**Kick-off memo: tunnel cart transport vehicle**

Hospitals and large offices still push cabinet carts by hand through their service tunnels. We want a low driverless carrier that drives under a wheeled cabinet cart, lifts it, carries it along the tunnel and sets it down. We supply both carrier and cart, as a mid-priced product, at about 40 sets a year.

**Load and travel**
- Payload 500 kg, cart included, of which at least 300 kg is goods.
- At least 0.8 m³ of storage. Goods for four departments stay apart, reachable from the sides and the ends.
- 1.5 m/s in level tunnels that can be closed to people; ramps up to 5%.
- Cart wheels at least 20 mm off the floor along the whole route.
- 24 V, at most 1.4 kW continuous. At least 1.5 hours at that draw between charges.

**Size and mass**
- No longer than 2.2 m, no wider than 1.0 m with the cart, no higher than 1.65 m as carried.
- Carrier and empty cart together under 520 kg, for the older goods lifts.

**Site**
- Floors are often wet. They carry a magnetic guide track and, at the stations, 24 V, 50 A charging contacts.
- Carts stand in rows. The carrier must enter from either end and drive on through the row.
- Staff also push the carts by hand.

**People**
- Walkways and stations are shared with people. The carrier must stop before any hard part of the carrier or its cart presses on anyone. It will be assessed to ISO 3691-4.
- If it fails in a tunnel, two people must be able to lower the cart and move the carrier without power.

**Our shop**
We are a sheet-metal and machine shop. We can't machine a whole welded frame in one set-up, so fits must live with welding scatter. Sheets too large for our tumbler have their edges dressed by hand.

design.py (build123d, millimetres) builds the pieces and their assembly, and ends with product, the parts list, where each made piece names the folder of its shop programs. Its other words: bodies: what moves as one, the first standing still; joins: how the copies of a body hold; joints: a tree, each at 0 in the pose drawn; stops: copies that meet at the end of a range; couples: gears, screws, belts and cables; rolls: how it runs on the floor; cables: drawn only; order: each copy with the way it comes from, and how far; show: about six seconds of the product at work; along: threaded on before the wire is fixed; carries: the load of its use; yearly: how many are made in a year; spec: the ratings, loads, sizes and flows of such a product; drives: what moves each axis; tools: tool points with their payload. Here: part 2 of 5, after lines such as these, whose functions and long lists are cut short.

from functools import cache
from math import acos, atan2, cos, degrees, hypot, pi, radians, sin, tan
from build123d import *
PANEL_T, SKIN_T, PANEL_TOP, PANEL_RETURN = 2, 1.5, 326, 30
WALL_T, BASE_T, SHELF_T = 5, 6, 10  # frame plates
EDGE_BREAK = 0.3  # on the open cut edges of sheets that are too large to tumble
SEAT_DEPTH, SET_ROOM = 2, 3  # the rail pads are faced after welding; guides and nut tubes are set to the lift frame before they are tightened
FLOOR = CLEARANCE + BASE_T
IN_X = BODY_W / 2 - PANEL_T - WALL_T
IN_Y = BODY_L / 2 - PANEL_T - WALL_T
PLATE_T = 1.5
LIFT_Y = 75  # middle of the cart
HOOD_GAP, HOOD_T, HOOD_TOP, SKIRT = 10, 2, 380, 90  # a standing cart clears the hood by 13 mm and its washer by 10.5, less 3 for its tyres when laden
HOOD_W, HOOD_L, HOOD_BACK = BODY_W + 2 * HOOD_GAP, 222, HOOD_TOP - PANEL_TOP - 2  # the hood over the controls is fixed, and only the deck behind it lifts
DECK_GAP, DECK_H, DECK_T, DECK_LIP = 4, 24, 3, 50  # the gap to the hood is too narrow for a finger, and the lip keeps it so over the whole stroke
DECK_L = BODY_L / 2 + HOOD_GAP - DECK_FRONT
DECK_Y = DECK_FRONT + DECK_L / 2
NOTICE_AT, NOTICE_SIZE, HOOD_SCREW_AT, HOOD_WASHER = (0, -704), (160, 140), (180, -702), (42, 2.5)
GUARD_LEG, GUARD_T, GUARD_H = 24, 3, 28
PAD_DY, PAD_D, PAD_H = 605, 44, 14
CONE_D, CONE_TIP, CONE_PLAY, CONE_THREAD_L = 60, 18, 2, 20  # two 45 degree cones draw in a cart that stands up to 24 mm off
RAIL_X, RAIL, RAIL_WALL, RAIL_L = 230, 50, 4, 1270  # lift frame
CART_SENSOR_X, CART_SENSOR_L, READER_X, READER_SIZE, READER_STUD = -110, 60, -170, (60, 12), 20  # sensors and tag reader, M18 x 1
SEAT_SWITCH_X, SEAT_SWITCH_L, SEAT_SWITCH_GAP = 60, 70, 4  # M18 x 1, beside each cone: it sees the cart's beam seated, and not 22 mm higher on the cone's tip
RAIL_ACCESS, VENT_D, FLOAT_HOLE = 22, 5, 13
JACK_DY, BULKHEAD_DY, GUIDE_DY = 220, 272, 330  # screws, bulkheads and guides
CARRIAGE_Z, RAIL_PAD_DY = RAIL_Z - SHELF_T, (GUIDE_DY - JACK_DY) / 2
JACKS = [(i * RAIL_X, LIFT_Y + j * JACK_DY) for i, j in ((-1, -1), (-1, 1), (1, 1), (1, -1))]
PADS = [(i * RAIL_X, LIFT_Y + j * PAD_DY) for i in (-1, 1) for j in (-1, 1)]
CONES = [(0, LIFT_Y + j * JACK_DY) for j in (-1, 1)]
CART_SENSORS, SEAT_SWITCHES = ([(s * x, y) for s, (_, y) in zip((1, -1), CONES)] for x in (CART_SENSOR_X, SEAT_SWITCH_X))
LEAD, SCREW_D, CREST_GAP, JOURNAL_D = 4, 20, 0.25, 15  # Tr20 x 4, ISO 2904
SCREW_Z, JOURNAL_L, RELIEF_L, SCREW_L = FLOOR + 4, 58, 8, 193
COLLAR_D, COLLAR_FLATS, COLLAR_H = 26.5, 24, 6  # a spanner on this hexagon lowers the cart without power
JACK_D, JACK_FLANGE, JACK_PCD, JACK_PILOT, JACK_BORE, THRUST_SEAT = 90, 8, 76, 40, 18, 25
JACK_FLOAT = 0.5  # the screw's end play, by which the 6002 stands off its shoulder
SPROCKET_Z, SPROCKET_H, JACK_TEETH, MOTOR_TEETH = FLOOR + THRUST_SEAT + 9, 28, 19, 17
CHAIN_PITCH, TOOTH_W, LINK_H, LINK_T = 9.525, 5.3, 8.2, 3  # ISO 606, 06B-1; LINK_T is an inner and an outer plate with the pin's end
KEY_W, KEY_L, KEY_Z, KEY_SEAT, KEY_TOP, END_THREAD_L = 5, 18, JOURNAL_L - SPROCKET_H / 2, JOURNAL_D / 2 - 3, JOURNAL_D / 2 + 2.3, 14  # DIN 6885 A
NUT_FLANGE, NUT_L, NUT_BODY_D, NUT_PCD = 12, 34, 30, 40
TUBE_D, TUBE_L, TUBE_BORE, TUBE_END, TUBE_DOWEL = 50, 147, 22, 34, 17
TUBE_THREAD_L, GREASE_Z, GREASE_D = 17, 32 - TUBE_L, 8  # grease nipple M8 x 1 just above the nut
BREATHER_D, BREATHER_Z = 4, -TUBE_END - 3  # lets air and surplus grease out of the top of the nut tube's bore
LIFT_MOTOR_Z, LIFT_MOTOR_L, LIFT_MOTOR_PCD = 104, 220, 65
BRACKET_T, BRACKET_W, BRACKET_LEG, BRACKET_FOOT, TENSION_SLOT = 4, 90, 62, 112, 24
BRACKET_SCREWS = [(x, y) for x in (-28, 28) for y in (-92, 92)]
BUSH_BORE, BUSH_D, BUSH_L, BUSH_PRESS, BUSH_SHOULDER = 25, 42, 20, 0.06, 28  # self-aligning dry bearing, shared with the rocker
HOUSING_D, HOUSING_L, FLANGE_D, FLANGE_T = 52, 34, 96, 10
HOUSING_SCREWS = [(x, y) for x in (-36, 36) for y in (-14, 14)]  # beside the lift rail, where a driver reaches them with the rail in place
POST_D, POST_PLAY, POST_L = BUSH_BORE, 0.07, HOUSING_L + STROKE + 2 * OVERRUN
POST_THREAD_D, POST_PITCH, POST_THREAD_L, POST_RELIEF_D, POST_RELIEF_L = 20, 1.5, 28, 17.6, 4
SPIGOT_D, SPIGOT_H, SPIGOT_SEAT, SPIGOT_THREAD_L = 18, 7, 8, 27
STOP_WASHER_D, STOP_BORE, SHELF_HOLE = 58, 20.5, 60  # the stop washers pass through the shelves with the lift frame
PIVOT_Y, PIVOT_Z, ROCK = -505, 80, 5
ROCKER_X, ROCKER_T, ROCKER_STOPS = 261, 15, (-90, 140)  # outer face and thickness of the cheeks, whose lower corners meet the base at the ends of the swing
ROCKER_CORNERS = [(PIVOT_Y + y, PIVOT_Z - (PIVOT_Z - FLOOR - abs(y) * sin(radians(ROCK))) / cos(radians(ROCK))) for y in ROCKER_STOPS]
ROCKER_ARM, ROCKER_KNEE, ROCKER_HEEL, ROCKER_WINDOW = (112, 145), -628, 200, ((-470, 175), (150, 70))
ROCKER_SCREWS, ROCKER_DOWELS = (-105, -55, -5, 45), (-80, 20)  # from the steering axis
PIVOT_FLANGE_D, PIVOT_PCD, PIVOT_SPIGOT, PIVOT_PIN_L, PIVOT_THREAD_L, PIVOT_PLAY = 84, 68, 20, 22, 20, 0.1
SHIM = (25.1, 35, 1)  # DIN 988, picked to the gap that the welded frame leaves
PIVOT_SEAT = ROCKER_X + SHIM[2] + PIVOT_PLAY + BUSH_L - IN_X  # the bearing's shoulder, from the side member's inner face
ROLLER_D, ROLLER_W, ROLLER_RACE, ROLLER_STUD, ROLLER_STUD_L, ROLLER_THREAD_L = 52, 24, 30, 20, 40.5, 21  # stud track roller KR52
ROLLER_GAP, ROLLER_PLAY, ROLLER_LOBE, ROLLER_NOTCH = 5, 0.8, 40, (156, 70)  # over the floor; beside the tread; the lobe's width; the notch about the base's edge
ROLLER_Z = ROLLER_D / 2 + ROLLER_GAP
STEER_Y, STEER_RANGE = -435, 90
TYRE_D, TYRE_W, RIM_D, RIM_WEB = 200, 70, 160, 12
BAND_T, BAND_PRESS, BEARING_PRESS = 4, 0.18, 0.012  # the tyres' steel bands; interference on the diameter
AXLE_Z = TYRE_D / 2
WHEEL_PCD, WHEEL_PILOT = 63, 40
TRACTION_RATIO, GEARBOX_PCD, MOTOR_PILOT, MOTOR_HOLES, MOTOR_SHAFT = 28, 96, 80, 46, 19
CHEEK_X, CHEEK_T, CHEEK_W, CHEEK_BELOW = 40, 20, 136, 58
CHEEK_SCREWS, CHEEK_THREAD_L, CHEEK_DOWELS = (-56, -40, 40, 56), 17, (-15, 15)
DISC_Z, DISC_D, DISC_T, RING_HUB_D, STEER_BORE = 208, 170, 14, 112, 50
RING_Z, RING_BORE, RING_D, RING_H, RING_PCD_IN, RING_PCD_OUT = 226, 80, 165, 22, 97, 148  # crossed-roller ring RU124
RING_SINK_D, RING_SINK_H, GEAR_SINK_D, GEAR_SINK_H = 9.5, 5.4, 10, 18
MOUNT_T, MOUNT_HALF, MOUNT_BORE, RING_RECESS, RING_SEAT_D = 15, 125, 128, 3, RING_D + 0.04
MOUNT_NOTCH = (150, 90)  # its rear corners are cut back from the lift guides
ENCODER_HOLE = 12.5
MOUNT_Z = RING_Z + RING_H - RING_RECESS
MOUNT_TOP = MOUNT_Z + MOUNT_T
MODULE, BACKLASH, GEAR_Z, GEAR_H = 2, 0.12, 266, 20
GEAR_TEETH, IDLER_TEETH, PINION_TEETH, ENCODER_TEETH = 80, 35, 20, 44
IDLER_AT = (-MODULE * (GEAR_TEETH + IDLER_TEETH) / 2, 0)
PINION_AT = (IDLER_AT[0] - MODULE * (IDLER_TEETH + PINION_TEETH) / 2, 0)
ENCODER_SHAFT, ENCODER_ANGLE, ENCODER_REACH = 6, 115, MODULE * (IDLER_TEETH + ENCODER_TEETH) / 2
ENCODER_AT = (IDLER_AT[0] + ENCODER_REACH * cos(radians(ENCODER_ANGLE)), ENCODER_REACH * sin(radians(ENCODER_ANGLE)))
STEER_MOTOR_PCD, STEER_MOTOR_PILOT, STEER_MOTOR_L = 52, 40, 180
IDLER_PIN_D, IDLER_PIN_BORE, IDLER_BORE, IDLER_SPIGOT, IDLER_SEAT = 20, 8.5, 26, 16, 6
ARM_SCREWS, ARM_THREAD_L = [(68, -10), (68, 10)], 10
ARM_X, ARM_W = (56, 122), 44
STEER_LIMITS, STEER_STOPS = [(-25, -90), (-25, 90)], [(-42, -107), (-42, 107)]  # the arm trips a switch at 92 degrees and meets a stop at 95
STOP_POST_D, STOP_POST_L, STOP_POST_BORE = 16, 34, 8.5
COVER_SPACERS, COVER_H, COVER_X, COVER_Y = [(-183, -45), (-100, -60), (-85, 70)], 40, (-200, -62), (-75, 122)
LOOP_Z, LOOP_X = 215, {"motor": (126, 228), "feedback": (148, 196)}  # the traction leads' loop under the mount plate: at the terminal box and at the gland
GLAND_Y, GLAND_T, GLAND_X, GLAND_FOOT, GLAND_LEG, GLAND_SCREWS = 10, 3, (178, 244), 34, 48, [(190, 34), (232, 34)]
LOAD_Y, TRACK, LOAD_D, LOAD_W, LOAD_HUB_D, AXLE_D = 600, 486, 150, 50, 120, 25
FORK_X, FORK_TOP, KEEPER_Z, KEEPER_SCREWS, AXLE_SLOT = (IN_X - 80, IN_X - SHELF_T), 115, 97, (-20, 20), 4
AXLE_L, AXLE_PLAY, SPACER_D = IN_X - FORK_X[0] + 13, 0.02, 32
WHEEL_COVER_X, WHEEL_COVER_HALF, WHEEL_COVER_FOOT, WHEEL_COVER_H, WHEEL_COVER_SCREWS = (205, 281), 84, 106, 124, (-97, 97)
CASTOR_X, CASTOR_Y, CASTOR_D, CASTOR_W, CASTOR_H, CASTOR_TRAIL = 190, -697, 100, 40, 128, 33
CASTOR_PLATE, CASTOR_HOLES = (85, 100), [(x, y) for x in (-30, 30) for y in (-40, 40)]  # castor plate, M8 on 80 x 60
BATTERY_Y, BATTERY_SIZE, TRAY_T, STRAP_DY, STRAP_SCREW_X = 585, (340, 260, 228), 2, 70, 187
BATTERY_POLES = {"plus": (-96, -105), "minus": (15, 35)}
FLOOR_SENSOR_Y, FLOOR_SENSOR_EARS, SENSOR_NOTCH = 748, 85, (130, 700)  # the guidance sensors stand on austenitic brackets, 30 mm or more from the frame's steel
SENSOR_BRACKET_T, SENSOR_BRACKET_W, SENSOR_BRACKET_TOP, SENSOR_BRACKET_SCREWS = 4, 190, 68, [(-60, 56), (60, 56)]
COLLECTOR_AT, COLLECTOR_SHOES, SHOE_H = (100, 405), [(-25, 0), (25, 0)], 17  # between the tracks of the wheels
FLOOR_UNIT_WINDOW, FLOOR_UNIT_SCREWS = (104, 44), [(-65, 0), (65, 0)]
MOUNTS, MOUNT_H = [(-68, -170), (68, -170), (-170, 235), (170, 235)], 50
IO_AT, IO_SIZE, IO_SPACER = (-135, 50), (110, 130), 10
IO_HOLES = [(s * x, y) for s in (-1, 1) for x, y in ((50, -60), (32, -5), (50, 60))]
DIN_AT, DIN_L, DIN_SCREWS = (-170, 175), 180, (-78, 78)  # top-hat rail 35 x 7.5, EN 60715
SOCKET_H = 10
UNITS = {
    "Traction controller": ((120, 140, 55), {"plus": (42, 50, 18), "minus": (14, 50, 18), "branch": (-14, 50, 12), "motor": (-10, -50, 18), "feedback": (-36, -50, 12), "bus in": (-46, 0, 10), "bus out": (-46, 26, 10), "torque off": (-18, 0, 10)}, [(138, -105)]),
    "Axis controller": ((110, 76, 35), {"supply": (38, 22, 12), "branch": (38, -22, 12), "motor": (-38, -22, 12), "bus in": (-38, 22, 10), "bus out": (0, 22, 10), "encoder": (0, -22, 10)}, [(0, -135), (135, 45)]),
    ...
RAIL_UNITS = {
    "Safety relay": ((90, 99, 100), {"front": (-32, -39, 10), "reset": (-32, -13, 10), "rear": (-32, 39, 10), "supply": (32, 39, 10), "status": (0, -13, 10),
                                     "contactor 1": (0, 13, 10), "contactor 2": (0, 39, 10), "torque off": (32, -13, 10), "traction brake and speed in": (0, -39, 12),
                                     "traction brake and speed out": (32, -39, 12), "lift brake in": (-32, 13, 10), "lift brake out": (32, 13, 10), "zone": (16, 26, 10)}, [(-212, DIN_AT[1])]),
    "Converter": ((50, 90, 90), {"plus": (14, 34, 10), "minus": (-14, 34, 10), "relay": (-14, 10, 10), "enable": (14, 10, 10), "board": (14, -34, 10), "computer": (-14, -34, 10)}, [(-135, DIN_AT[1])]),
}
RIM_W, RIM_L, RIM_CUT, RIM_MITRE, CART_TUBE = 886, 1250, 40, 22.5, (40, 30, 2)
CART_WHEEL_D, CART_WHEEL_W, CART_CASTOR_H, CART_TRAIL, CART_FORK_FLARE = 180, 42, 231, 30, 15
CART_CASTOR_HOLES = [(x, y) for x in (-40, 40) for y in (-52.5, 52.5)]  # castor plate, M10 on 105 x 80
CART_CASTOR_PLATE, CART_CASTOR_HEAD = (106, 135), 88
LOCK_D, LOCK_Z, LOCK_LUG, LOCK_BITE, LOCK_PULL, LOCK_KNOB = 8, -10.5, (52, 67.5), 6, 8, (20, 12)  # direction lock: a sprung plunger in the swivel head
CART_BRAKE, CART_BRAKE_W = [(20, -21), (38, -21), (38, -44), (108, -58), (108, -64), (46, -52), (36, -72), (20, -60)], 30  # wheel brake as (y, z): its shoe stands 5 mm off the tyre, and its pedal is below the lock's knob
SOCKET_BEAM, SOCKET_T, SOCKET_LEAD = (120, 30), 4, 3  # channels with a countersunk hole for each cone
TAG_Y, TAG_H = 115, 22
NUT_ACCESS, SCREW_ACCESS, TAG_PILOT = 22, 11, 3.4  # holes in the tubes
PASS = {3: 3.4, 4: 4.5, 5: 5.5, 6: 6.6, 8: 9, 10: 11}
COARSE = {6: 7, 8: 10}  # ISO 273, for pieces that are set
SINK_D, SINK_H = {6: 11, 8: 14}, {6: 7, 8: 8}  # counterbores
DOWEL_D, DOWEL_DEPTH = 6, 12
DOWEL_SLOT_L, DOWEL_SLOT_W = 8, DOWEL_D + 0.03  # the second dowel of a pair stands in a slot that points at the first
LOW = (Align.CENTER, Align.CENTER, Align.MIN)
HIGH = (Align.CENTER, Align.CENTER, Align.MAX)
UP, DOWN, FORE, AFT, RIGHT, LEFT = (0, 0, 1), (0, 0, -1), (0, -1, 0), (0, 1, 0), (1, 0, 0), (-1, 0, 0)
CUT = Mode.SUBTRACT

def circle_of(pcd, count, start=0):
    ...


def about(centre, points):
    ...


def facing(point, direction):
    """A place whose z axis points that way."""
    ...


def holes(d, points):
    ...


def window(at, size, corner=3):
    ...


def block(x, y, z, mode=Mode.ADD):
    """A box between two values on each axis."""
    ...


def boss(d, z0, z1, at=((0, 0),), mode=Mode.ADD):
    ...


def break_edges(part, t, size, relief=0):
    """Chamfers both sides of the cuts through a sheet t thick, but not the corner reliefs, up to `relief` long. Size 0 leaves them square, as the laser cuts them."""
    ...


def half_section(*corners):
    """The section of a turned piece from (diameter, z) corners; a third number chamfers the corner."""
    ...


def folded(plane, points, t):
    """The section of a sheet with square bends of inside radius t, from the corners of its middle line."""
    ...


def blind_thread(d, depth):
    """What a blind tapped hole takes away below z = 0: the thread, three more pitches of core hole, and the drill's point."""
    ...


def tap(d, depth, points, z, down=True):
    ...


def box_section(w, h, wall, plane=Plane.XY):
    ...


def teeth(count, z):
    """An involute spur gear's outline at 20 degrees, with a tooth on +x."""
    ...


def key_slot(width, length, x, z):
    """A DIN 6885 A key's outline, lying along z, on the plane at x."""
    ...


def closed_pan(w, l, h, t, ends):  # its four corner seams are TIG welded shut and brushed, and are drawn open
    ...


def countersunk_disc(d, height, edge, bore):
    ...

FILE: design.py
def make_hood_washer():
    return countersunk_disc(*HOOD_WASHER, 0.6, PASS[8])


def make_deck(edge=EDGE_BREAK):
    back = (0, -DECK_Y)
    with BuildPart() as part:
        add(closed_pan(HOOD_W, DECK_L, DECK_H + SKIRT, DECK_T, (DECK_LIP, DECK_H + SKIRT)))
        boss(FLOAT_HOLE, -DECK_T, 0, about(back, PADS), CUT)  # under the pads, with room for the welded lift frame's scatter
        boss(CONE_D + 1, -DECK_T, 0, about(back, CONES), CUT)
        boss(20, -DECK_T, 0, about(back, CART_SENSORS + SEAT_SWITCHES), CUT)
        boss(18.5, -DECK_T, 0, about(back, [(READER_X, LIFT_Y)]), CUT)
        break_edges(part, DECK_T, edge, relief=4 * DECK_T)
    return part.part


def make_notice_plate():
    with BuildPart() as part:
        with BuildSketch():
            RectangleRounded(*NOTICE_SIZE, 3)
        extrude(amount=PLATE_T)
    return part.part


def make_corner_guard():
    with BuildPart() as part:
        with BuildSketch():
            Rectangle(GUARD_LEG, GUARD_LEG, align=Align.MIN)
            with Locations((GUARD_T, GUARD_T)):
                Rectangle(GUARD_LEG, GUARD_LEG, align=Align.MIN, mode=CUT)
        extrude(amount=GUARD_H)
    return part.part


def make_deck_pad():
    return countersunk_disc(PAD_D, PAD_H, 3, PASS[6])


def make_centring_cone():  # stands on a cross tube at z = 0
    shoulder = DECK_T + PAD_H + SOCKET_LEAD - CONE_PLAY
    top = shoulder + (CONE_D - CONE_TIP) / 2
    with BuildPart() as part:
        revolve(half_section((0, 0), (CONE_D, 0, 0.5), (CONE_D, shoulder), (CONE_TIP, top), (0, top)), Axis.Z)
        tap(10, CONE_THREAD_L, [(0, 0)], 0, down=False)
    return part.part


def make_tag_reader():
    d, height = READER_SIZE
    with BuildPart() as part:
        revolve(half_section((0, -READER_STUD), (18, -READER_STUD, 0.8), (18, 0), (d, 0), (d, height, 3), (0, height)), Axis.Z)
    return part.part


def make_lift_rail():
    jacks, guides = ([(0, -y), (0, y)] for y in (JACK_DY, GUIDE_DY))
    with BuildPart() as part:
        extrude(box_section(RAIL, RAIL, RAIL_WALL, Plane.XZ), RAIL_L / 2, both=True)
        boss(PASS[10], -RAIL / 2, 0, guides, CUT)
        boss(FLOAT_HOLE, -RAIL / 2, 0, jacks, CUT)
        boss(RAIL_ACCESS, 0, RAIL / 2, jacks + guides, CUT)
        boss(PASS[6], 0, RAIL / 2, [(0, -PAD_DY), (0, PAD_DY)], CUT)
    return part.part


def make_rail_plug():
    inside = RAIL - 2 * RAIL_WALL + 0.08
    with BuildPart() as part:
        with BuildSketch():
            RectangleRounded(RAIL, RAIL, 1.5 * RAIL_WALL)
        extrude(amount=4)
        extrude(box_section(inside, inside, 2), -14)
    return part.part


def make_lift_cross_tube():
    with BuildPart() as part:
        extrude(box_section(RAIL, RAIL, RAIL_WALL, Plane.YZ), RAIL_X - RAIL / 2, both=True)
        boss(PASS[10], 0, RAIL / 2, mode=CUT)
        boss(RAIL_ACCESS, -RAIL / 2, 0, mode=CUT)
        boss(20, 0, RAIL / 2, [(CART_SENSOR_X, 0), (SEAT_SWITCH_X, 0)], CUT)
        boss(18, -RAIL / 2, 0, [(CART_SENSOR_X, 0), (SEAT_SWITCH_X, 0)], CUT)
    return part.part


def rail_pad_outline():
    """The guide post is piloted toward +y; toward -y the nut tube floats until its screw is tightened."""
    with BuildSketch() as outline:
        RectangleRounded(RAIL, 2 * RAIL_PAD_DY + 56, 5)
        holes(FLOAT_HOLE, [(0, -RAIL_PAD_DY), (0, RAIL_PAD_DY)])
        holes(DOWEL_D + SET_ROOM, [(0, TUBE_DOWEL - RAIL_PAD_DY)])
    return outline.sketch


def make_rail_pad():
    with BuildPart() as part:
        extrude(rail_pad_outline(), SHELF_T)
        boss(SPIGOT_D, 0, SPIGOT_SEAT, [(0, RAIL_PAD_DY)], CUT)  # blind from below, so the rail's wall stays whole under its washer
    return part.part


# ================================================================ Guides and screw jacks

def make_guide_post():
    """Its top shoulder is at z = 0; an M20 x 1.5 thread takes the stop washer's nuts."""
    d, start, end = POST_D - POST_PLAY, -POST_L - POST_RELIEF_L, -POST_L - POST_THREAD_L
    with BuildPart() as part:
        revolve(half_section((0, end), (POST_THREAD_D, end, 1.2), (POST_THREAD_D, start), (POST_RELIEF_D, start), (POST_RELIEF_D, -POST_L), (d, -POST_L, 0.6),
                             (d, 0, 0.4), (SPIGOT_D - 0.03, 0), (SPIGOT_D - 0.03, SPIGOT_H, 0.8), (0, SPIGOT_H)), Axis.Z)
        tap(10, SPIGOT_THREAD_L, [(0, 0)], SPIGOT_H)
    return part.part


def make_guide_housing():
    """Its flange stands on z = 0; its two ends are the lift's hard stops."""
    end, seat = FLANGE_T - HOUSING_L, FLANGE_T - BUSH_L - 1
    with BuildPart() as part:
        revolve(half_section((BUSH_SHOULDER, end, 0.6), (HOUSING_D, end, 0.8), (HOUSING_D, 0), (FLANGE_D, 0, 0.5), (FLANGE_D, FLANGE_T, 0.5),
                             (BUSH_D, FLANGE_T, 0.6), (BUSH_D, seat), (BUSH_SHOULDER, seat)), Axis.Z)
        boss(COARSE[8], 0, FLANGE_T, HOUSING_SCREWS, CUT)
    return part.part


def sleeve(bore, d, length, edge=0.4):
    with BuildPart() as part:
        revolve(half_section((bore, 0, edge), (d, 0, edge), (d, length, edge), (bore, length, edge)), Axis.Z)
    return part.part


def ring(bore, d, length):
    with BuildPart() as part:
        boss(d, 0, length)
        boss(bore, 0, length, mode=CUT)
    return part.part


def make_dry_bearing():  # its ball and its race are drawn as one
    return sleeve(BUSH_BORE, BUSH_D + BUSH_PRESS, BUSH_L)


def make_stop_washer():
    return ring(STOP_BORE, STOP_WASHER_D, BASE_T)


def make_jack_housing():
    """Seats for a 6002 below and a 51102 above; the 6002's outer ring slides in its 32 H7 bore, so the 51102 alone carries the load."""
    top, bore, shoulder = THRUST_SEAT + 5, 32, SCREW_Z - FLOOR + 9 + JACK_FLOAT
    with BuildPart() as part:
        revolve(half_section((bore, -3, 0.6), (JACK_PILOT, -3, 0.5), (JACK_PILOT, 0), (JACK_D, 0, 0.5), (JACK_D, JACK_FLANGE, 0.5), (HOUSING_D, JACK_FLANGE),
                             (HOUSING_D, top, 0.8), (28.2, top, 0.5), (28.2, THRUST_SEAT), (JACK_BORE, THRUST_SEAT),
                             (JACK_BORE, shoulder + 1), (27, shoulder + 1), (27, shoulder), (bore, shoulder)), Axis.Z)
        boss(COARSE[6], 0, JACK_FLANGE, circle_of(JACK_PCD, 4, 45), CUT)
    return part.part


def make_lift_screw():
    d, collar, start = JOURNAL_D + BEARING_PRESS, JOURNAL_L + COLLAR_H, JOURNAL_L + COLLAR_H + RELIEF_L
    with BuildPart() as part:
        revolve(half_section((0, 0), (d, 0, 0.6), (d, JOURNAL_L), (COLLAR_D, JOURNAL_L, 0.4), (COLLAR_D, collar, 0.4),
                             (JOURNAL_D, collar), (JOURNAL_D, start), (SCREW_D, start), (SCREW_D, SCREW_L, 2.2), (0, SCREW_L)), Axis.Z)
        with BuildSketch():
            RegularPolygon(COLLAR_FLATS / 2, 6, major_radius=False)
        extrude(amount=SCREW_L, mode=Mode.INTERSECT)
        extrude(key_slot(KEY_W, KEY_L, KEY_SEAT, KEY_Z), 4, mode=CUT)
        tap(6, END_THREAD_L, [(0, 0)], 0, down=False)
    return part.part


def make_lift_nut():
    body = NUT_BODY_D - 0.05
    with BuildPart() as part:
        revolve(half_section((SCREW_D, 0), (TUBE_D, 0, 0.5), (TUBE_D, NUT_FLANGE, 0.5), (body, NUT_FLANGE), (body, NUT_L, 0.8), (SCREW_D, NUT_L)), Axis.Z)
        boss(PASS[5], 0, NUT_FLANGE, circle_of(NUT_PCD, 4, 45), CUT)
    return part.part


def make_nut_tube():
    """Covers the screw and holds the grease, with a breather above it; its top is at z = 0."""
    seat, end = NUT_L - NUT_FLANGE + 1 - TUBE_L, -TUBE_END
    with BuildPart() as part:
        revolve(half_section((NUT_BODY_D, -TUBE_L, 0.6), (TUBE_D, -TUBE_L, 0.5), (TUBE_D, 0, 0.8), (0, 0), (0, end + 0.3 * TUBE_BORE), (TUBE_BORE, end), (TUBE_BORE, seat), (NUT_BODY_D, seat)), Axis.Z)
        tap(10, TUBE_THREAD_L, [(0, 0)], 0)
        tap(5, 11, circle_of(NUT_PCD, 4, 45), -TUBE_L, down=False)
        boss(DOWEL_D, -DOWEL_DEPTH, 0, [(0, TUBE_DOWEL)], CUT)
        with Locations(facing((0, 0, GREASE_Z), FORE)):
            Cylinder(GREASE_D / 2, TUBE_D, align=LOW, mode=CUT)
        with Locations(facing((0, 0, BREATHER_Z), FORE)):
            Cylinder(BREATHER_D / 2, TUBE_D, align=LOW, mode=CUT)
    return part.part


def make_grease_nipple():
    with BuildPart() as part:
        revolve(half_section((0, -5.5), (GREASE_D, -5.5, 0.6), (GREASE_D, 3), (4.5, 5), (4.5, 6.5), (6.5, 7.5), (6.5, 10.5, 1.5), (0, 10.5)), Axis.Z)
        with BuildSketch():
            RegularPolygon(4.5, 6, major_radius=False)
        extrude(amount=3)
    return part.part


def sprocket_tip(count):
    return round(CHAIN_PITCH / sin(pi / count) + 3.5, 1)


def sprocket(count, hub):
    with BuildPart() as part:
        with BuildSketch():
            Circle(sprocket_tip(count) / 2)
            with PolarLocations(CHAIN_PITCH / (2 * sin(pi / count)), count):
                Circle(3.2, mode=CUT)
                Polygon((-1.3, -2.8), (4, -5), (4, 5), (-1.3, 2.8), align=None, mode=CUT)
        extrude(amount=TOOTH_W)
        boss(hub, TOOTH_W, SPROCKET_H)
        boss(JOURNAL_D + BEARING_PRESS, 0, SPROCKET_H, mode=CUT)
        block((0, KEY_TOP), (-KEY_W / 2, KEY_W / 2), (0, SPROCKET_H), CUT)
    return part.part


def make_jack_sprocket():
    return sprocket(JACK_TEETH, 45)


def make_motor_sprocket():
    return sprocket(MOTOR_TEETH, 40)


def chain_outline(out, z):
    """The chain's run round the four jacks and behind the motor's sprocket, `out` from its middle line."""
    jack, motor = (sprocket_tip(count) / 2 + 0.3 for count in (JACK_TEETH, MOTOR_TEETH))
    wheels = [(Vector(*at, z), jack + out) for at in JACKS[::-1]] + [(Vector(0, LIFT_Y, z), out - motor)]
    runs = []
    for (a, ra), (b, rb) in zip(wheels, wheels[1:] + wheels[:1]):
        turn = atan2((b - a).Y, (b - a).X) - acos((ra - rb) / (b - a).length)
        normal = Vector(cos(turn), sin(turn))
        runs.append((a + normal * ra, b + normal * rb))
    edges = []
    for (p, q), (following, _) in zip(runs, runs[1:] + runs[:1]):
        edges += [Edge.make_line(p, q), Edge.make_tangent_arc(q, q - p, following)]
    return Face(Wire(edges))


def make_chain():
    with BuildPart() as part:
        for half, z, height in ((LINK_H / 2, -0.2 - LINK_T, LINK_T), (0.3, -0.2, TOOTH_W + 0.4), (LINK_H / 2, TOOTH_W + 0.2, LINK_T)):
            extrude(chain_outline(half, z) - chain_outline(-half, z), height, dir=UP)
    return part.part


def make_motor_bracket():
    top, foot = LIFT_MOTOR_Z - FLOOR - BRACKET_T / 2, BRACKET_T / 2
    with BuildPart() as part:
        path = [(-BRACKET_FOOT, foot), (-BRACKET_LEG, foot), (-BRACKET_LEG, top), (BRACKET_LEG, top), (BRACKET_LEG, foot), (BRACKET_FOOT, foot)]
        extrude(folded(Plane.YZ, path, BRACKET_T), BRACKET_W / 2, both=True)
        with BuildSketch():
            Circle(25.2)
            with Locations(*circle_of(LIFT_MOTOR_PCD, 4, 45)):
                Circle(PASS[6] / 2)
            with Locations(*BRACKET_SCREWS):
                SlotOverall(TENSION_SLOT, PASS[6], rotation=90)  # the slots take up two links of the chain and its wear
        extrude(amount=LIFT_MOTOR_Z, mode=CUT)
    return part.part


# Gearmotors have their mounting face on z = 0, the shaft above it and the case below.

def gearmotor_case(d, pilot, pcd, screw, *tail):
    with BuildPart() as part:
        revolve(half_section((20.1, 3), (pilot, 3, 0.5), (pilot, 0), (d, 0, 1), *tail, (0, -40), (20.1, -40)), Axis.Z)
        boss(screw, -14, 0, circle_of(pcd, 4, 45), CUT)
    return part.part


def gearmotor_shaft(shoulder, length):
    with BuildPart() as part:
        revolve(half_section((0, -40), (20, -40), (20, shoulder), (JOURNAL_D, shoulder), (JOURNAL_D, shoulder + length, 0.6), (0, shoulder + length)), Axis.Z)
        extrude(key_slot(KEY_W, KEY_L, KEY_SEAT, shoulder + length / 2), 4, mode=CUT)
        boss(6, shoulder + length - END_THREAD_L, shoulder + length, mode=CUT)
    return part.part


def make_lift_motor():
    end = -LIFT_MOTOR_L
    with BuildPart() as part:
        add(gearmotor_case(80, 50, LIFT_MOTOR_PCD, 6, (80, -70, 2), (74, -70), (74, -74), (80, -74), (80, end + 40, 2), (70, end + 40), (70, end, 3), (0, end)))
        block((30, 56), (-22, 22), (-165, -115))  # terminal box
        block((-56, -30), (-5, 5), (end + 24, end + 30))  # the brake's release lever, drawn as part of the case
        block((-56, -50), (-5, 5), (end + 24, end + 120))
    return part.part


def make_lift_motor_shaft():
    return gearmotor_shaft(LIFT_MOTOR_Z - SPROCKET_Z - SPROCKET_H, SPROCKET_H)


def parallel_key(width, length):
    with BuildPart() as part:
        extrude(key_slot(width, length, 0, 0), width)
    return part.part


# ================================================================ Rocker

def rocker_outline(spare=0):
    """Drawn as (y, z). `spare`: stock on the edge that seats under the mount plate."""
    tip, (low, high), top = CASTOR_Y - CASTOR_PLATE[1] / 2, ROCKER_ARM, MOUNT_Z + spare
    front, back = STEER_Y - MOUNT_HALF, STEER_Y + MOUNT_NOTCH[1]
    with BuildSketch() as outline:
        Polygon((tip, low), (ROCKER_KNEE, low), *ROCKER_CORNERS, (back, ROCKER_HEEL), (back, top), (front, top), (front, MOUNT_Z - 5), (tip, high), align=None)
        fillet([v for v in outline.vertices() if abs(v.X - ROCKER_KNEE) < 1], 20)
        with Locations((STEER_Y, ROLLER_Z)):
            Circle(ROLLER_LOBE / 2)
            Rectangle(ROLLER_LOBE, PIVOT_Z - ROLLER_Z, align=(Align.CENTER, Align.MIN))
        window(*ROCKER_WINDOW, 25)
        holes(PIVOT_SPIGOT, [(PIVOT_Y, PIVOT_Z)])
        holes(ROLLER_STUD, [(STEER_Y, ROLLER_Z)])
    return outline.sketch


def make_rocker_cheek():
    with BuildPart() as part:
        extrude(rocker_outline(), ROCKER_T)
        with Locations(*[facing((STEER_Y + y, MOUNT_Z, ROCKER_T / 2), AFT) for y in ROCKER_SCREWS]):
            add(blind_thread(8, CHEEK_THREAD_L), mode=CUT)
        with Locations(*[facing((STEER_Y + y, MOUNT_Z, ROCKER_T / 2), AFT) for y in ROCKER_DOWELS]):
            Hole(DOWEL_D / 2, DOWEL_DEPTH)
    return part.part

def make_castor_shelf():
    """About its castor; the edge toward +x is welded to the rocker's cheek."""
    inner, outer = -CASTOR_PLATE[0] / 2, ROCKER_X - ROCKER_T - CASTOR_X
    with BuildPart() as part:
        with BuildSketch() as outline:
            with Locations(((inner + outer) / 2, 0)):
                Rectangle(outer - inner, CASTOR_PLATE[1])
            fillet(outline.vertices().group_by(Axis.X)[0], 8)
            holes(8, CASTOR_HOLES)
        extrude(amount=SHELF_T)
    return part.part


def make_pivot_housing():
    """Its flange lies on the side member at z = 0, with the pilot above."""
    mouth, end = PIVOT_SEAT - BUSH_L + 1, WALL_T - 0.2
    with BuildPart() as part:
        revolve(half_section((BUSH_D, mouth, 0.6), (HOUSING_D, mouth, 0.8), (HOUSING_D, -FLANGE_T), (PIVOT_FLANGE_D, -FLANGE_T, 0.5), (PIVOT_FLANGE_D, 0, 0.5), (HOUSING_D, 0),
                             (HOUSING_D, end, 0.8), (BUSH_SHOULDER, end, 0.6), (BUSH_SHOULDER, PIVOT_SEAT), (BUSH_D, PIVOT_SEAT)), Axis.Z)
        boss(PASS[6], -FLANGE_T, 0, circle_of(PIVOT_PCD, 4, 45), CUT)
    return part.part


def make_pivot_pin():
    """Its shoulder lies on the rocker's cheek at z = 0."""
    spigot, d, end = PIVOT_SPIGOT - 0.03, BUSH_BORE - POST_PLAY, 1 - ROCKER_T
    with BuildPart() as part:
        revolve(half_section((0, end), (spigot, end, 0.8), (spigot, 0), (d, 0, 0.4), (d, PIVOT_PIN_L, 0.8), (0, PIVOT_PIN_L)), Axis.Z)
        tap(10, PIVOT_THREAD_L, [(0, 0)], end, down=False)
    return part.part


def make_roller_stud():
    """Its shoulder is at z = 0 and its tread runs below."""
    shank, start, end, lip = ROLLER_STUD - 0.02, ROLLER_STUD_L - ROLLER_THREAD_L, -ROLLER_W - 2 * ROLLER_PLAY, ROLLER_PLAY - 0.1
    with BuildPart() as part:
        revolve(half_section((0, end), (36, end), (36, end + lip), (ROLLER_RACE, end + lip), (ROLLER_RACE, -lip), (36, -lip), (36, 0), (shank, 0), (shank, start),
                             (ROLLER_STUD, start), (ROLLER_STUD, ROLLER_STUD_L, 1.2), (0, ROLLER_STUD_L)), Axis.Z)
        with BuildSketch(Plane.XY.offset(end)):
            RegularPolygon(5, 6, major_radius=False)
        extrude(amount=6, mode=CUT)
    return part.part


def make_roller_tread():
    return sleeve(ROLLER_RACE + 0.1, ROLLER_D, ROLLER_W, 1)


# ================================================================ Steered drive unit

RING_SCREWS_IN, RING_SCREWS_OUT = circle_of(RING_PCD_IN, 10), circle_of(RING_PCD_OUT, 10, 18)
GEARBOX_SCREWS, STEER_MOTOR_SCREWS = circle_of(GEARBOX_PCD, 6), circle_of(STEER_MOTOR_PCD, 4, 45)
MOUNT_SCREWS, MOUNT_DOWELS = ([(s * (ROCKER_X - ROCKER_T / 2), y) for s in (-1, 1) for y in row] for row in (ROCKER_SCREWS, ROCKER_DOWELS))
MOTOR_SCREWS = [(i * MOTOR_HOLES, j * MOTOR_HOLES) for i in (-1, 1) for j in (-1, 1)]


def mount_outline():
    with BuildSketch() as outline:
        x, y = MOUNT_NOTCH
        right = [(ROCKER_X, -MOUNT_HALF), (ROCKER_X, y), (x + MOUNT_HALF - y, y), (x, MOUNT_HALF)]
        Polygon(*right, *[(-a, b) for a, b in right[::-1]], align=None)
        fillet([v for v in outline.vertices() if abs(v.X) < ROCKER_X - 1], 20)
        holes(MOUNT_BORE, [(0, 0)])
        holes(STEER_MOTOR_PILOT, [PINION_AT])
        holes(PASS[5], about(PINION_AT, STEER_MOTOR_SCREWS))
        holes(5, RING_SCREWS_OUT + COVER_SPACERS + GLAND_SCREWS)
        holes(PASS[8], MOUNT_SCREWS)
        holes(DOWEL_D, MOUNT_DOWELS[0::2])
        holes(8, [IDLER_AT, *STEER_STOPS])
        holes(ENCODER_HOLE, [ENCODER_AT])
        holes(12, STEER_LIMITS)
    return outline.sketch


def make_mount_plate():
    with BuildPart() as part:
        extrude(mount_outline(), MOUNT_T, dir=UP)
        boss(RING_SEAT_D, 0, RING_RECESS, mode=CUT)
        boss(IDLER_SPIGOT, MOUNT_T - IDLER_SEAT, MOUNT_T, [IDLER_AT], CUT)
        with BuildSketch():
            with Locations(*MOUNT_DOWELS[1::2]):
                SlotOverall(DOWEL_SLOT_L, DOWEL_SLOT_W, rotation=90)
        extrude(amount=DOWEL_DEPTH, mode=CUT)
    return part.part


def slewing_ring(bore, d, screws):
    with BuildPart() as part:
        add(sleeve(bore, d, RING_H, 0.8))
        boss(PASS[5], 0, RING_H, screws, CUT)
        boss(RING_SINK_D, 0, RING_SINK_H, screws, CUT)
    return part.part


def make_ring_outer():
    return slewing_ring(124.1, RING_D, RING_SCREWS_OUT)


def make_ring_inner():
    return slewing_ring(RING_BORE, 124, RING_SCREWS_IN)


def make_steering_disc():
    seat, pilot, x = RING_Z - DISC_Z, RING_BORE - 0.03, CHEEK_X + CHEEK_T / 2
    with BuildPart() as part:
        revolve(half_section((STEER_BORE, 0, 0.5), (DISC_D, 0, 0.8), (DISC_D, DISC_T, 0.8), (RING_HUB_D, DISC_T), (RING_HUB_D, seat, 0.5), (pilot, seat),
                             (pilot, seat + 6, 0.8), (STEER_BORE, seat + 6, 0.5)), Axis.Z)
        boss(5, 0, seat, RING_SCREWS_IN, CUT)
        boss(DOWEL_D, 0, seat, [(x, y) for y in CHEEK_DOWELS], CUT)
        boss(PASS[8], 0, DISC_T, [(x, y) for y in CHEEK_SCREWS], CUT)
        boss(SINK_D[8], DISC_T - SINK_H[8], DISC_T, [(x, y) for y in CHEEK_SCREWS], CUT)
    return part.part


def make_steering_gear():
    """Its hub stands on the bearing's inner ring at z = 0."""
    low, pilot = GEAR_Z - RING_Z - RING_H, RING_BORE - 0.03
    with BuildPart() as part:
        revolve(half_section((STEER_BORE, -5, 0.5), (pilot, -5, 0.8), (pilot, 0), (RING_HUB_D, 0, 0.5), (RING_HUB_D, low), (STEER_BORE, low)), Axis.Z)
        extrude(teeth(GEAR_TEETH, low), GEAR_H, dir=UP)
        boss(STEER_BORE, low, low + GEAR_H, mode=CUT)
        boss(PASS[5], 0, low + GEAR_H, RING_SCREWS_IN, CUT)
        boss(GEAR_SINK_D, low + GEAR_H - GEAR_SINK_H, low + GEAR_H, RING_SCREWS_IN, CUT)
        tap(5, ARM_THREAD_L, ARM_SCREWS, low + GEAR_H)
    return part.part


def make_idler():
    with BuildPart() as part:
        extrude(teeth(IDLER_TEETH, 0), GEAR_H, dir=UP)
        boss(IDLER_BORE, 0, GEAR_H, mode=CUT)
    return part.part


def make_idler_pin():
    collar, spigot = GEAR_Z - MOUNT_TOP, IDLER_SPIGOT - 0.02
    d = IDLER_PIN_D - BUSH_PRESS - 0.04  # the bush closes by its interference when it is pressed into the idler
    with BuildPart() as part:
        revolve(half_section((IDLER_PIN_BORE, 1 - IDLER_SEAT), (spigot, 1 - IDLER_SEAT, 0.6), (spigot, 0), (25, 0, 0.4), (25, collar, 0.4), (d, collar), (d, collar + GEAR_H + 0.3, 0.6),
                             (IDLER_PIN_BORE, collar + GEAR_H + 0.3)), Axis.Z)
    return part.part


def make_pinion():
    with BuildPart() as part:
        extrude(teeth(PINION_TEETH, 0), GEAR_H, dir=UP)
        boss(JOURNAL_D + 0.02, 0, GEAR_H, mode=CUT)
        block((0, KEY_TOP), (-KEY_W / 2, KEY_W / 2), (0, GEAR_H), CUT)
    return part.part


def make_encoder_gear():
    with BuildPart() as part:
        extrude(teeth(ENCODER_TEETH, 0), GEAR_H / 2, dir=UP)
        boss(24, GEAR_H / 2, GEAR_H)
        boss(ENCODER_SHAFT, 0, GEAR_H, mode=CUT)
        with Locations(facing((0, 0, 15), RIGHT)):
            Cylinder(2, 12, align=LOW, mode=CUT)
    return part.part


def make_steering_motor():
    end = -STEER_MOTOR_L
    with BuildPart() as part:
        add(gearmotor_case(62, STEER_MOTOR_PILOT - 0.03, STEER_MOTOR_PCD, 5, (62, -85, 1), (56, -85), (56, -89), (63, -89), (63, end, 3), (0, end)))
        block((-56, -25), (-14, 14), (-170, -140))  # plug
    return part.part


def make_steering_motor_shaft():
    return gearmotor_shaft(GEAR_Z - MOUNT_Z, GEAR_H)


def make_steering_encoder():
    with BuildPart() as part:
        revolve(half_section((0, -35), (36, -35, 2), (36, 0, 1), (12, 0), (12, 22, 0.6), (6.05, 22), (6.05, -10), (0, -10)), Axis.Z)
    return part.part


def make_encoder_shaft():
    with BuildPart() as part:
        boss(ENCODER_SHAFT, -10, 43)
        block((2.5, 4), (-3, 3), (33, 43), CUT)
    return part.part


def make_stop_arm():
    """Trips the limit switches and meets the stops."""
    with BuildPart() as part:
        with BuildSketch():
            with Locations((sum(ARM_X) / 2, 0)):
                RectangleRounded(ARM_X[1] - ARM_X[0], ARM_W, 6)
            holes(PASS[5], ARM_SCREWS)
        extrude(amount=WALL_T)
    return part.part


def make_stop_post():
    return sleeve(STOP_POST_BORE, STOP_POST_D, STOP_POST_L)


def make_buffer():  # stretched over its post
    return ring(STOP_POST_D - 0.4, STOP_POST_D + 6, STOP_POST_L - 2)


def make_gear_cover():
    with BuildPart() as part:
        with BuildSketch():
            with Locations((sum(COVER_X) / 2, sum(COVER_Y) / 2)):
                RectangleRounded(COVER_X[1] - COVER_X[0], COVER_Y[1] - COVER_Y[0], 10)
            holes(PASS[5], COVER_SPACERS)
        extrude(amount=PANEL_T)
    return part.part


def make_gland_bracket():
    """Hangs under the mount plate at z = 0; its glands hold the fixed end of the traction leads' loop."""
    wall = GLAND_Y + GLAND_T / 2
    with BuildPart() as part:
        extrude(folded(Plane.YZ.offset(GLAND_X[0]), [(GLAND_Y + GLAND_FOOT, -GLAND_T / 2), (wall, -GLAND_T / 2), (wall, -GLAND_LEG)], GLAND_T), GLAND_X[1] - GLAND_X[0], dir=RIGHT)
        boss(PASS[5], -GLAND_T, 0, GLAND_SCREWS, CUT)
        with Locations(*[facing((x, wall, LOOP_Z - MOUNT_Z), AFT) for _, x in LOOP_X.values()]):
            Cylinder(10.25, 2 * GLAND_T, mode=CUT)
    return part.part


def make_gland():
    with BuildPart() as part:
        revolve(half_section((12, -9), (20, -9, 0.8), (20, 0), (22, 0), (22, 26, 3), (12, 26)), Axis.Z)
        with BuildSketch(Plane.XY, Plane.XY.offset(11)):
            RegularPolygon(12, 6, major_radius=False)
            holes(12, [(0, 0)])
        extrude(amount=6)
    return part.part


def proximity_switch(d, length):
    """Its sensing face is on z = 0."""
    with BuildPart() as part:
        revolve(half_section((0, -length), (d, -length, 1), (d, 0, 0.6), (0, 0)), Axis.Z)
    return part.part


def bracket_outline(spare=0):
    """`spare`: stock on the edge that seats on the steering disc."""
    top, half = DISC_Z - AXLE_Z + spare, CHEEK_W / 2
    with BuildSketch() as outline:
        Polygon((-half, -CHEEK_BELOW), (half, -CHEEK_BELOW), (half, top), (-half, top), align=None)
        fillet(outline.vertices().group_by(Axis.Y)[0], 20)
        holes(MOTOR_PILOT, [(0, 0)])
    return outline.sketch


def make_wheel_bracket():
    """Drawn as (y, z) about the wheel's axis, with the gearbox on z = 0 and the motor on top."""
    top = DISC_Z - AXLE_Z
    with BuildPart() as part:
        with BuildSketch():
            add(bracket_outline())
            holes(PASS[6], GEARBOX_SCREWS)
            holes(8, MOTOR_SCREWS)
        extrude(amount=CHEEK_T)
        boss(SINK_D[6], CHEEK_T - SINK_H[6], CHEEK_T, GEARBOX_SCREWS, CUT)
        with Locations(*[facing((y, top, CHEEK_T / 2), AFT) for y in CHEEK_SCREWS]):
            add(blind_thread(8, CHEEK_THREAD_L), mode=CUT)
        hole, slot = (facing((y, top, CHEEK_T / 2), AFT) for y in CHEEK_DOWELS)
        with Locations(hole):
            Hole(DOWEL_D / 2, DOWEL_DEPTH)
        with BuildSketch(Plane(slot)):
            SlotOverall(DOWEL_SLOT_L, DOWEL_SLOT_W)
        extrude(amount=-DOWEL_DEPTH, mode=CUT)
    return part.part


# Wheel, gearbox and traction motor lie along z, with the tyre's middle on z = 0.
WEB_Z = RIM_WEB - TYRE_W / 2
MOTOR_Z = CHEEK_X + CHEEK_T


def make_drive_rim():
    half = TYRE_W / 2
    with BuildPart() as part:
        revolve(half_section((WHEEL_PILOT, -half, 0.5), (RIM_D + BAND_PRESS, -half, 1), (RIM_D + BAND_PRESS, half, 1), (RIM_D - 20, half, 1), (RIM_D - 20, WEB_Z), (WHEEL_PILOT, WEB_Z, 0.5)), Axis.Z)
        boss(PASS[8], -half, WEB_Z, circle_of(WHEEL_PCD, 6), CUT)
    return part.part


def tyre_band(bore, width):
    with BuildPart() as part:
        boss(bore + 2 * BAND_T, -width / 2, width / 2)
        boss(bore, -width / 2, width / 2, mode=CUT)
    return part.part


def tyre(bore, d, width, shoulder):
    with BuildPart() as part:
        boss(d, -width / 2, width / 2)
        fillet(part.edges().filter_by(GeomType.CIRCLE), shoulder)
        boss(bore, -width / 2, width / 2, mode=CUT)
    return part.part


def make_gearbox_case():
    pilot = MOTOR_PILOT - 0.03
    with BuildPart() as part:
        revolve(half_section((80, -16), (110, -16, 2), (110, CHEEK_X, 1), (pilot, CHEEK_X), (pilot, CHEEK_X + 8, 0.8), (32, CHEEK_X + 8), (32, 8), (80, 8)), Axis.Z)
        boss(6, CHEEK_X - 15, CHEEK_X, GEARBOX_SCREWS, CUT)
    return part.part


def make_gearbox_flange():
    pilot = WHEEL_PILOT - 0.03
    with BuildPart() as part:
        revolve(half_section((0, WEB_Z - 6), (pilot, WEB_Z - 6, 0.8), (pilot, WEB_Z), (79.9, WEB_Z, 0.5), (79.9, 8), (0, 8)), Axis.Z)
        boss(8, WEB_Z, WEB_Z + 16, circle_of(WHEEL_PCD, 6), CUT)
    return part.part


def make_gearbox_sun():
    with BuildPart() as part:
        boss(31.9, 8, 46)
        boss(MOTOR_SHAFT, 14, 46, mode=CUT)
        block((0, MOTOR_SHAFT / 2 + 2.8), (-3, 3), (14, 46), CUT)
    return part.part


def make_traction_stator():
    with BuildPart() as part:
        with BuildSketch(Plane.XY.offset(MOTOR_Z)):
            RectangleRounded(110, 110, 10)
            holes(PASS[8], MOTOR_SCREWS)
        extrude(amount=10)
        boss(MOTOR_PILOT - 0.03, MOTOR_Z - 4, MOTOR_Z)
        boss(100, MOTOR_Z + 10, 175)
        block((-28, 28), (40, 76), (104, 160))  # terminal box
        boss(20.05, MOTOR_Z - 4, 175, mode=CUT)
        boss(57, MOTOR_Z + 14, 163, mode=CUT)
    return part.part


def make_traction_rotor():
    with BuildPart() as part:
        revolve(half_section((0, 16), (MOTOR_SHAFT, 16, 0.8), (MOTOR_SHAFT, 46), (20, 46), (20, MOTOR_Z + 14.5), (56, MOTOR_Z + 14.5), (56, 162.5), (20, 162.5),
                             (20, 174), (12, 174), (12, 216), (0, 216)), Axis.Z)
        extrude(key_slot(6, 25, MOTOR_SHAFT / 2 - 3.5, 32), 4, mode=CUT)
    return part.part


def make_traction_brake():  # it has no hand release, so it can't be left released
    with BuildPart() as part:
        revolve(half_section((12.1, 175), (84, 175), (84, 183), (76, 183), (76, 186), (84, 186), (84, 205, 2), (12.1, 205)), Axis.Z)
    return part.part


def make_traction_encoder():
    with BuildPart() as part:
        revolve(half_section((12.1, 205), (56, 205), (56, 222, 2), (0, 222), (0, 218), (12.1, 218)), Axis.Z)
    return part.part


# ================================================================ Load wheels and castors

def make_load_hub():  # with seats for two 6205
    half, seat, d, bore = LOAD_W / 2, LOAD_W / 2 - 15, LOAD_HUB_D + BAND_PRESS, 52 - BEARING_PRESS
    with BuildPart() as part:
        revolve(half_section((bore, -half, 0.6), (d, -half, 1), (d, half, 1), (bore, half, 0.6), (bore, seat), (46, seat), (46, -seat), (bore, -seat)), Axis.Z)
    return part.part


def make_load_axle():
    """Its outer end is at z = 0; the keeper's slot faces +y."""
    d, slot = AXLE_D - AXLE_PLAY, IN_X - FORK_X[0]
    with BuildPart() as part:
        revolve(half_section((0, 0), (d, 0, 1), (d, AXLE_L, 1), (0, AXLE_L)), Axis.Z)
        block((-d, d), (AXLE_D / 2 - AXLE_SLOT, d), (slot - 0.1, slot + WALL_T + 0.1), CUT)
    return part.part


def make_axle_keeper():
    low = LOAD_D / 2 + AXLE_D / 2 - AXLE_SLOT + 0.1
    with BuildPart() as part:
        with BuildSketch():
            with Locations((0, low + 12.5)):
                RectangleRounded(62, 25, 3)
            holes(PASS[6], [(y, KEEPER_Z) for y in KEEPER_SCREWS])
        extrude(amount=WALL_T)
    return part.part


def make_inner_spacer():
    return sleeve(AXLE_D + 0.2, SPACER_D, LOAD_W - 30)


def make_side_spacer():
    return sleeve(AXLE_D + 0.2, SPACER_D, (FORK_X[1] - FORK_X[0] - SHELF_T - LOAD_W) / 2 - SHIM[2] - 0.1)


def make_wheel_cover():  # keeps the tyre's splash off the battery and the lift
    half, foot, top = WHEEL_COVER_HALF, PANEL_T / 2, WHEEL_COVER_H
    with BuildPart() as part:
        path = [(-WHEEL_COVER_FOOT, foot), (-half, foot), (-half, top), (half, top), (half, foot), (WHEEL_COVER_FOOT, foot)]
        extrude(folded(Plane.YZ.offset(WHEEL_COVER_X[0]), path, PANEL_T), WHEEL_COVER_X[1] - WHEEL_COVER_X[0], dir=RIGHT)
        boss(PASS[5], 0, PANEL_T, [(TRACK / 2, y) for y in WHEEL_COVER_SCREWS], CUT)
    return part.part


def castor_fork(head, drop, trail, gap, t, axle, flare=0):
    """A swivel head below z = -5 and two cheeks down to the axle, which trails toward -y; `flare`: how far each cheek stands out at the top."""
    heel, knee, ankle, foot = -head / 2 - (0 if flare else 0.3 * trail), -0.4 * drop, 2.5 * axle - drop, -2 * drop
    with BuildPart() as part:
        with BuildSketch(Plane.YZ):
            Polygon((head / 2, -17), (heel, -17), (heel, knee), (-trail - 1.2 * axle, -drop), (-trail + 1.2 * axle, -drop), (head / 2, -0.3 * drop), align=None)
            with Locations((-trail, -drop)):
                Circle(1.25 * axle)
        extrude(amount=head, both=True)
        for half, top, mode in ((gap / 2 + t, 0, Mode.INTERSECT), (gap / 2, -22, CUT)):
            right = [(half, foot), (half, ankle), (half + flare, knee), (half + flare, top)]
            with BuildSketch(Plane.XZ):
                Polygon(*right, *[(-x, z) for x, z in right[::-1]], align=None)
            extrude(amount=2 * head, both=True, mode=mode)
        revolve(half_section((16.1, -5), (head, -5, 2), (head, -20), (16.1, -20)), Axis.Z)
        boss(16.1, -20, -5, mode=CUT)
        with Locations(facing((0, -trail, -drop), RIGHT)):
            Cylinder(axle / 2, gap)
        with BuildSketch(Plane.YZ.offset(gap / 2 + t), Plane.YZ.offset(-gap / 2 - t - 0.6 * axle)):
            with Locations((-trail, -drop)):
                RegularPolygon(0.85 * axle, 6)
        extrude(amount=0.6 * axle)
    return part.part


def castor_plate(size, screw, points):
    with BuildPart() as part:
        with BuildSketch():
            RectangleRounded(*size, 10)
            holes(PASS[screw], points)
        extrude(amount=-5)
        boss(16, -20, -5)
    return part.part


def make_castor_plate():
    return castor_plate(CASTOR_PLATE, 8, CASTOR_HOLES)


def make_castor_fork():
    return castor_fork(70, CASTOR_H - CASTOR_D / 2, CASTOR_TRAIL, CASTOR_W + 1, 3, 10)


def make_cart_castor_plate():
    with BuildPart() as part:
        add(castor_plate(CART_CASTOR_PLATE, 10, CART_CASTOR_HOLES))
        block((-10, 10), LOCK_LUG, (LOCK_Z - 6, -5))
        with Locations(facing((0, LOCK_LUG[0], LOCK_Z), AFT)):
            Cylinder(LOCK_D / 2 + 0.05, LOCK_LUG[1] - LOCK_LUG[0], align=LOW, mode=CUT)
    return part.part


def make_cart_castor_fork():
    with BuildPart() as part:
        add(castor_fork(CART_CASTOR_HEAD, CART_CASTOR_H - CART_WHEEL_D / 2, CART_TRAIL, 53, 4, 12, CART_FORK_FLARE))
        with BuildSketch(Plane.YZ):  # the wheel brake, released, drawn as part of the fork
            Polygon(*CART_BRAKE, align=None)
        extrude(amount=CART_BRAKE_W / 2, both=True)
        with Locations(*[facing((0, s * (CART_CASTOR_HEAD / 2 - LOCK_BITE - 1), LOCK_Z), (0, s, 0)) for s in (-1, 1)]):
            Cylinder(LOCK_D / 2 + 0.1, 2 * LOCK_BITE, align=LOW, mode=CUT)
    return part.part


def make_cart_castor_lock():
    """Along z, from the swivel's axis."""
    tip, (d, length) = CART_CASTOR_HEAD / 2 - LOCK_BITE, LOCK_KNOB
    with BuildPart() as part:
        revolve(half_section((0, tip), (LOCK_D, tip, 1), (LOCK_D, LOCK_LUG[1]), (d, LOCK_LUG[1], 2), (d, LOCK_LUG[1] + length, 4), (0, LOCK_LUG[1] + length)), Axis.Z)
    return part.part


def make_cart_wheel():
    with BuildPart() as part:
        side = [(12.1, 26), (34, 26, 1), (34, 20), (70, 20), (84, 13), (112, 13), (126, 20), (132, 20)]
        revolve(half_section(*[(c[0], -c[1], *c[2:]) for c in side], *side[::-1]), Axis.Z)
    return part.part


# ================================================================ Battery and electrics

def make_battery():
    with BuildPart() as part:
        Box(*BATTERY_SIZE, align=LOW)
        fillet(part.edges().filter_by(Axis.Z), 10)
        chamfer(part.edges().group_by(Axis.Z)[-1], 4)
        boss(22, BATTERY_SIZE[2], BATTERY_SIZE[2] + SOCKET_H, BATTERY_POLES.values())
    return part.part


def make_battery_tray():
    half = BATTERY_SIZE[1] / 2 + 1.5 * TRAY_T
    with BuildPart() as part:
        extrude(folded(Plane.YZ, [(-half, 26), (-half, TRAY_T / 2), (half, TRAY_T / 2), (half, 26)], TRAY_T), STRAP_SCREW_X + 11, both=True)
        boss(PASS[6], 0, TRAY_T, [(i * STRAP_SCREW_X, j * STRAP_DY) for i in (-1, 1) for j in (-1, 1)], CUT)
    return part.part


def make_battery_strap():
    half, top, foot, end = BATTERY_SIZE[0] / 2 + 0.5 + TRAY_T / 2, BATTERY_SIZE[2] + TRAY_T / 2, TRAY_T / 2, STRAP_SCREW_X + 10
    with BuildPart() as part:
        extrude(folded(Plane.XZ, [(-end, foot), (-half, foot), (-half, top), (half, top), (half, foot), (end, foot)], TRAY_T), 15, both=True)
        boss(PASS[6], 0, TRAY_T, [(-STRAP_SCREW_X, 0), (STRAP_SCREW_X, 0)], CUT)
    return part.part


def unit_ears(size):
    return [(s * (size[0] / 2 - 10), s * (size[1] / 2 + 6)) for s in (-1, 1)]


def unit_screws():
    return [spot for size, _, places in UNITS.values() for at in places for spot in about(at, unit_ears(size))]


def cased_unit(name):
    """A bought unit: a case with its keyed sockets on top, on a foot with two ears or on a clip for the top-hat rail."""
    size, sockets, _ = (UNITS | RAIL_UNITS)[name]
    with BuildPart() as part:
        Box(*size, align=LOW)
        fillet(part.edges().filter_by(Axis.Z), 4)
        chamfer(part.edges().group_by(Axis.Z)[-1], 1.5)
        if name in UNITS:
            with BuildSketch():
                RectangleRounded(size[0], size[1] + 24, 4)
                holes(PASS[4], unit_ears(size))
            extrude(amount=4)
        else:
            with BuildSketch(Plane.YZ):  # the clip's lips snap under the rail's flanges
                Polygon((-17.8, 0), (17.8, 0), (16.9, 3), (17.5, 3), (17.5, 4), (-17.5, 4), (-17.5, 3), (-16.9, 3), align=None)
            extrude(amount=size[0], both=True, mode=CUT)
        for x, y, d in sockets.values():
            boss(d, size[2], size[2] + SOCKET_H, [(x, y)])
    return part.part


def make_electronics_plate():
    with BuildPart() as part:
        with BuildSketch() as outline:
            with Locations((0, LIFT_Y)):
                Rectangle(2 * RAIL_X - TUBE_D - 10, 2 * BULKHEAD_DY - 14)
                Rectangle(2 * IN_X - 16, 2 * JACK_DY - 100)
            fillet(outline.vertices(), 8)
            window((0, LIFT_Y), (BRACKET_W + 30, 2 * BRACKET_FOOT), 10)  # a key reaches the tension screws through it
            holes(PASS[6], MOUNTS)
            holes(4, unit_screws() + [(DIN_AT[0] + x, DIN_AT[1]) for x in DIN_SCREWS])
            holes(3, about(IO_AT, IO_HOLES))
        extrude(amount=BASE_T)
    return part.part


def make_rubber_mount():
    with BuildPart() as part:
        revolve(half_section((0, -BASE_T), (6, -BASE_T, 0.5), (6, 0), (40, 0), (40, 3), (34, MOUNT_H / 2), (40, MOUNT_H - 3), (40, MOUNT_H), (6, MOUNT_H), (6, MOUNT_H - 10), (0, MOUNT_H - 10)), Axis.Z)
    return part.part


def hex_spacer(d, flats, length, stud, socket):
    with BuildPart() as part:
        with BuildSketch():
            RegularPolygon(flats / 2, 6, major_radius=False)
        extrude(amount=length)
        boss(d, -stud, 0)
        boss(d, length - socket, length, mode=CUT)
    return part.part


def make_din_rail():
    with BuildPart() as part:
        extrude(folded(Plane.YZ, [(-17.5, 7), (-13, 7), (-13, 0.5), (13, 0.5), (13, 7), (17.5, 7)], 1), DIN_L / 2, both=True)
        boss(PASS[4], 0, 1, [(x, 0) for x in DIN_SCREWS], CUT)
    return part.part


def make_floor_sensor():
    with BuildPart() as part:
        with BuildSketch():
            RectangleRounded(2 * FLOOR_SENSOR_EARS + 16, 34, 4)
            holes(PASS[5], [(-FLOOR_SENSOR_EARS, 0), (FLOOR_SENSOR_EARS, 0)])
        extrude(amount=4)
        block((-75, 75), (-17, 17), (4, 26))
        block((-64, 64), (-10, 10), (-BASE_T, 0))
        boss(12, 26, 26 + SOCKET_H, [(0, 8)])
    return part.part


def make_sensor_bracket():
    """In its place at the front; the sensor looks through its window."""
    t, wall = SENSOR_BRACKET_T, SENSOR_BRACKET_T / 2 - IN_Y
    with BuildPart() as part:
        extrude(folded(Plane.YZ, [(wall, SENSOR_BRACKET_TOP), (wall, FLOOR - t / 2), (22 - FLOOR_SENSOR_Y, FLOOR - t / 2)], t), SENSOR_BRACKET_W / 2, both=True)
        with BuildSketch(Plane.XY.offset(FLOOR)):
            with Locations((0, -FLOOR_SENSOR_Y)):
                RectangleRounded(134, 24, 3)
            with Locations(*[(s * FLOOR_SENSOR_EARS, -FLOOR_SENSOR_Y) for s in (-1, 1)]):
                Circle(2.5)
        extrude(amount=-t, mode=CUT)
        with Locations(*[facing((x, wall, z), AFT) for x, z in SENSOR_BRACKET_SCREWS]):
            Cylinder(PASS[5] / 2, 2 * t, mode=CUT)
    return part.part


def floor_unit(socket, places):
    """A case that looks through a window in the base, with its sockets on top."""
    with BuildPart() as part:
        with BuildSketch():
            RectangleRounded(148, 56, 5)
            holes(PASS[5], FLOOR_UNIT_SCREWS)
        extrude(amount=4)
        block((-50, 50), (-20, 20), (-BASE_T, 24))
        boss(socket, 24, 24 + SOCKET_H, places)
    return part.part


def make_collector():
    return floor_unit(14, COLLECTOR_SHOES)


def make_zone_receiver():
    return floor_unit(12, [(0, 0)])


def make_collector_shoe():
    with BuildPart() as part:
        Box(30, 36, SHOE_H, align=HIGH)
        chamfer(part.edges().group_by(Axis.Z)[0].filter_by(Axis.X), 9)
    return part.part


# ================================================================ Cart

def mitred_tube(outer):
    """A piece of the cart's rim, `outer` long on its outside (-y), mitred at both ends."""
    w, h, wall = CART_TUBE
    with BuildPart() as part:
        extrude(box_section(w, h, wall, Plane.YZ), outer / 2, both=True)
        for s in (-1, 1):
            split(bisect_by=Plane((s * outer / 2, -w / 2, 0), z_dir=(s * cos(radians(RIM_MITRE)), sin(radians(RIM_MITRE)), 0)), keep=Keep.BOTTOM)
    return part.part


def make_rim_side():
    with BuildPart() as part:
        add(mitred_tube(RIM_L - 2 * RIM_CUT))
        boss(TAG_PILOT, -CART_TUBE[1] / 2, 0, [(-TAG_Y, 0), (TAG_Y, 0)], CUT)
    return part.part


def make_rim_end():
    return mitred_tube(RIM_W - 2 * RIM_CUT)


def make_rim_corner():
    return mitred_tube(hypot(RIM_CUT, RIM_CUT))
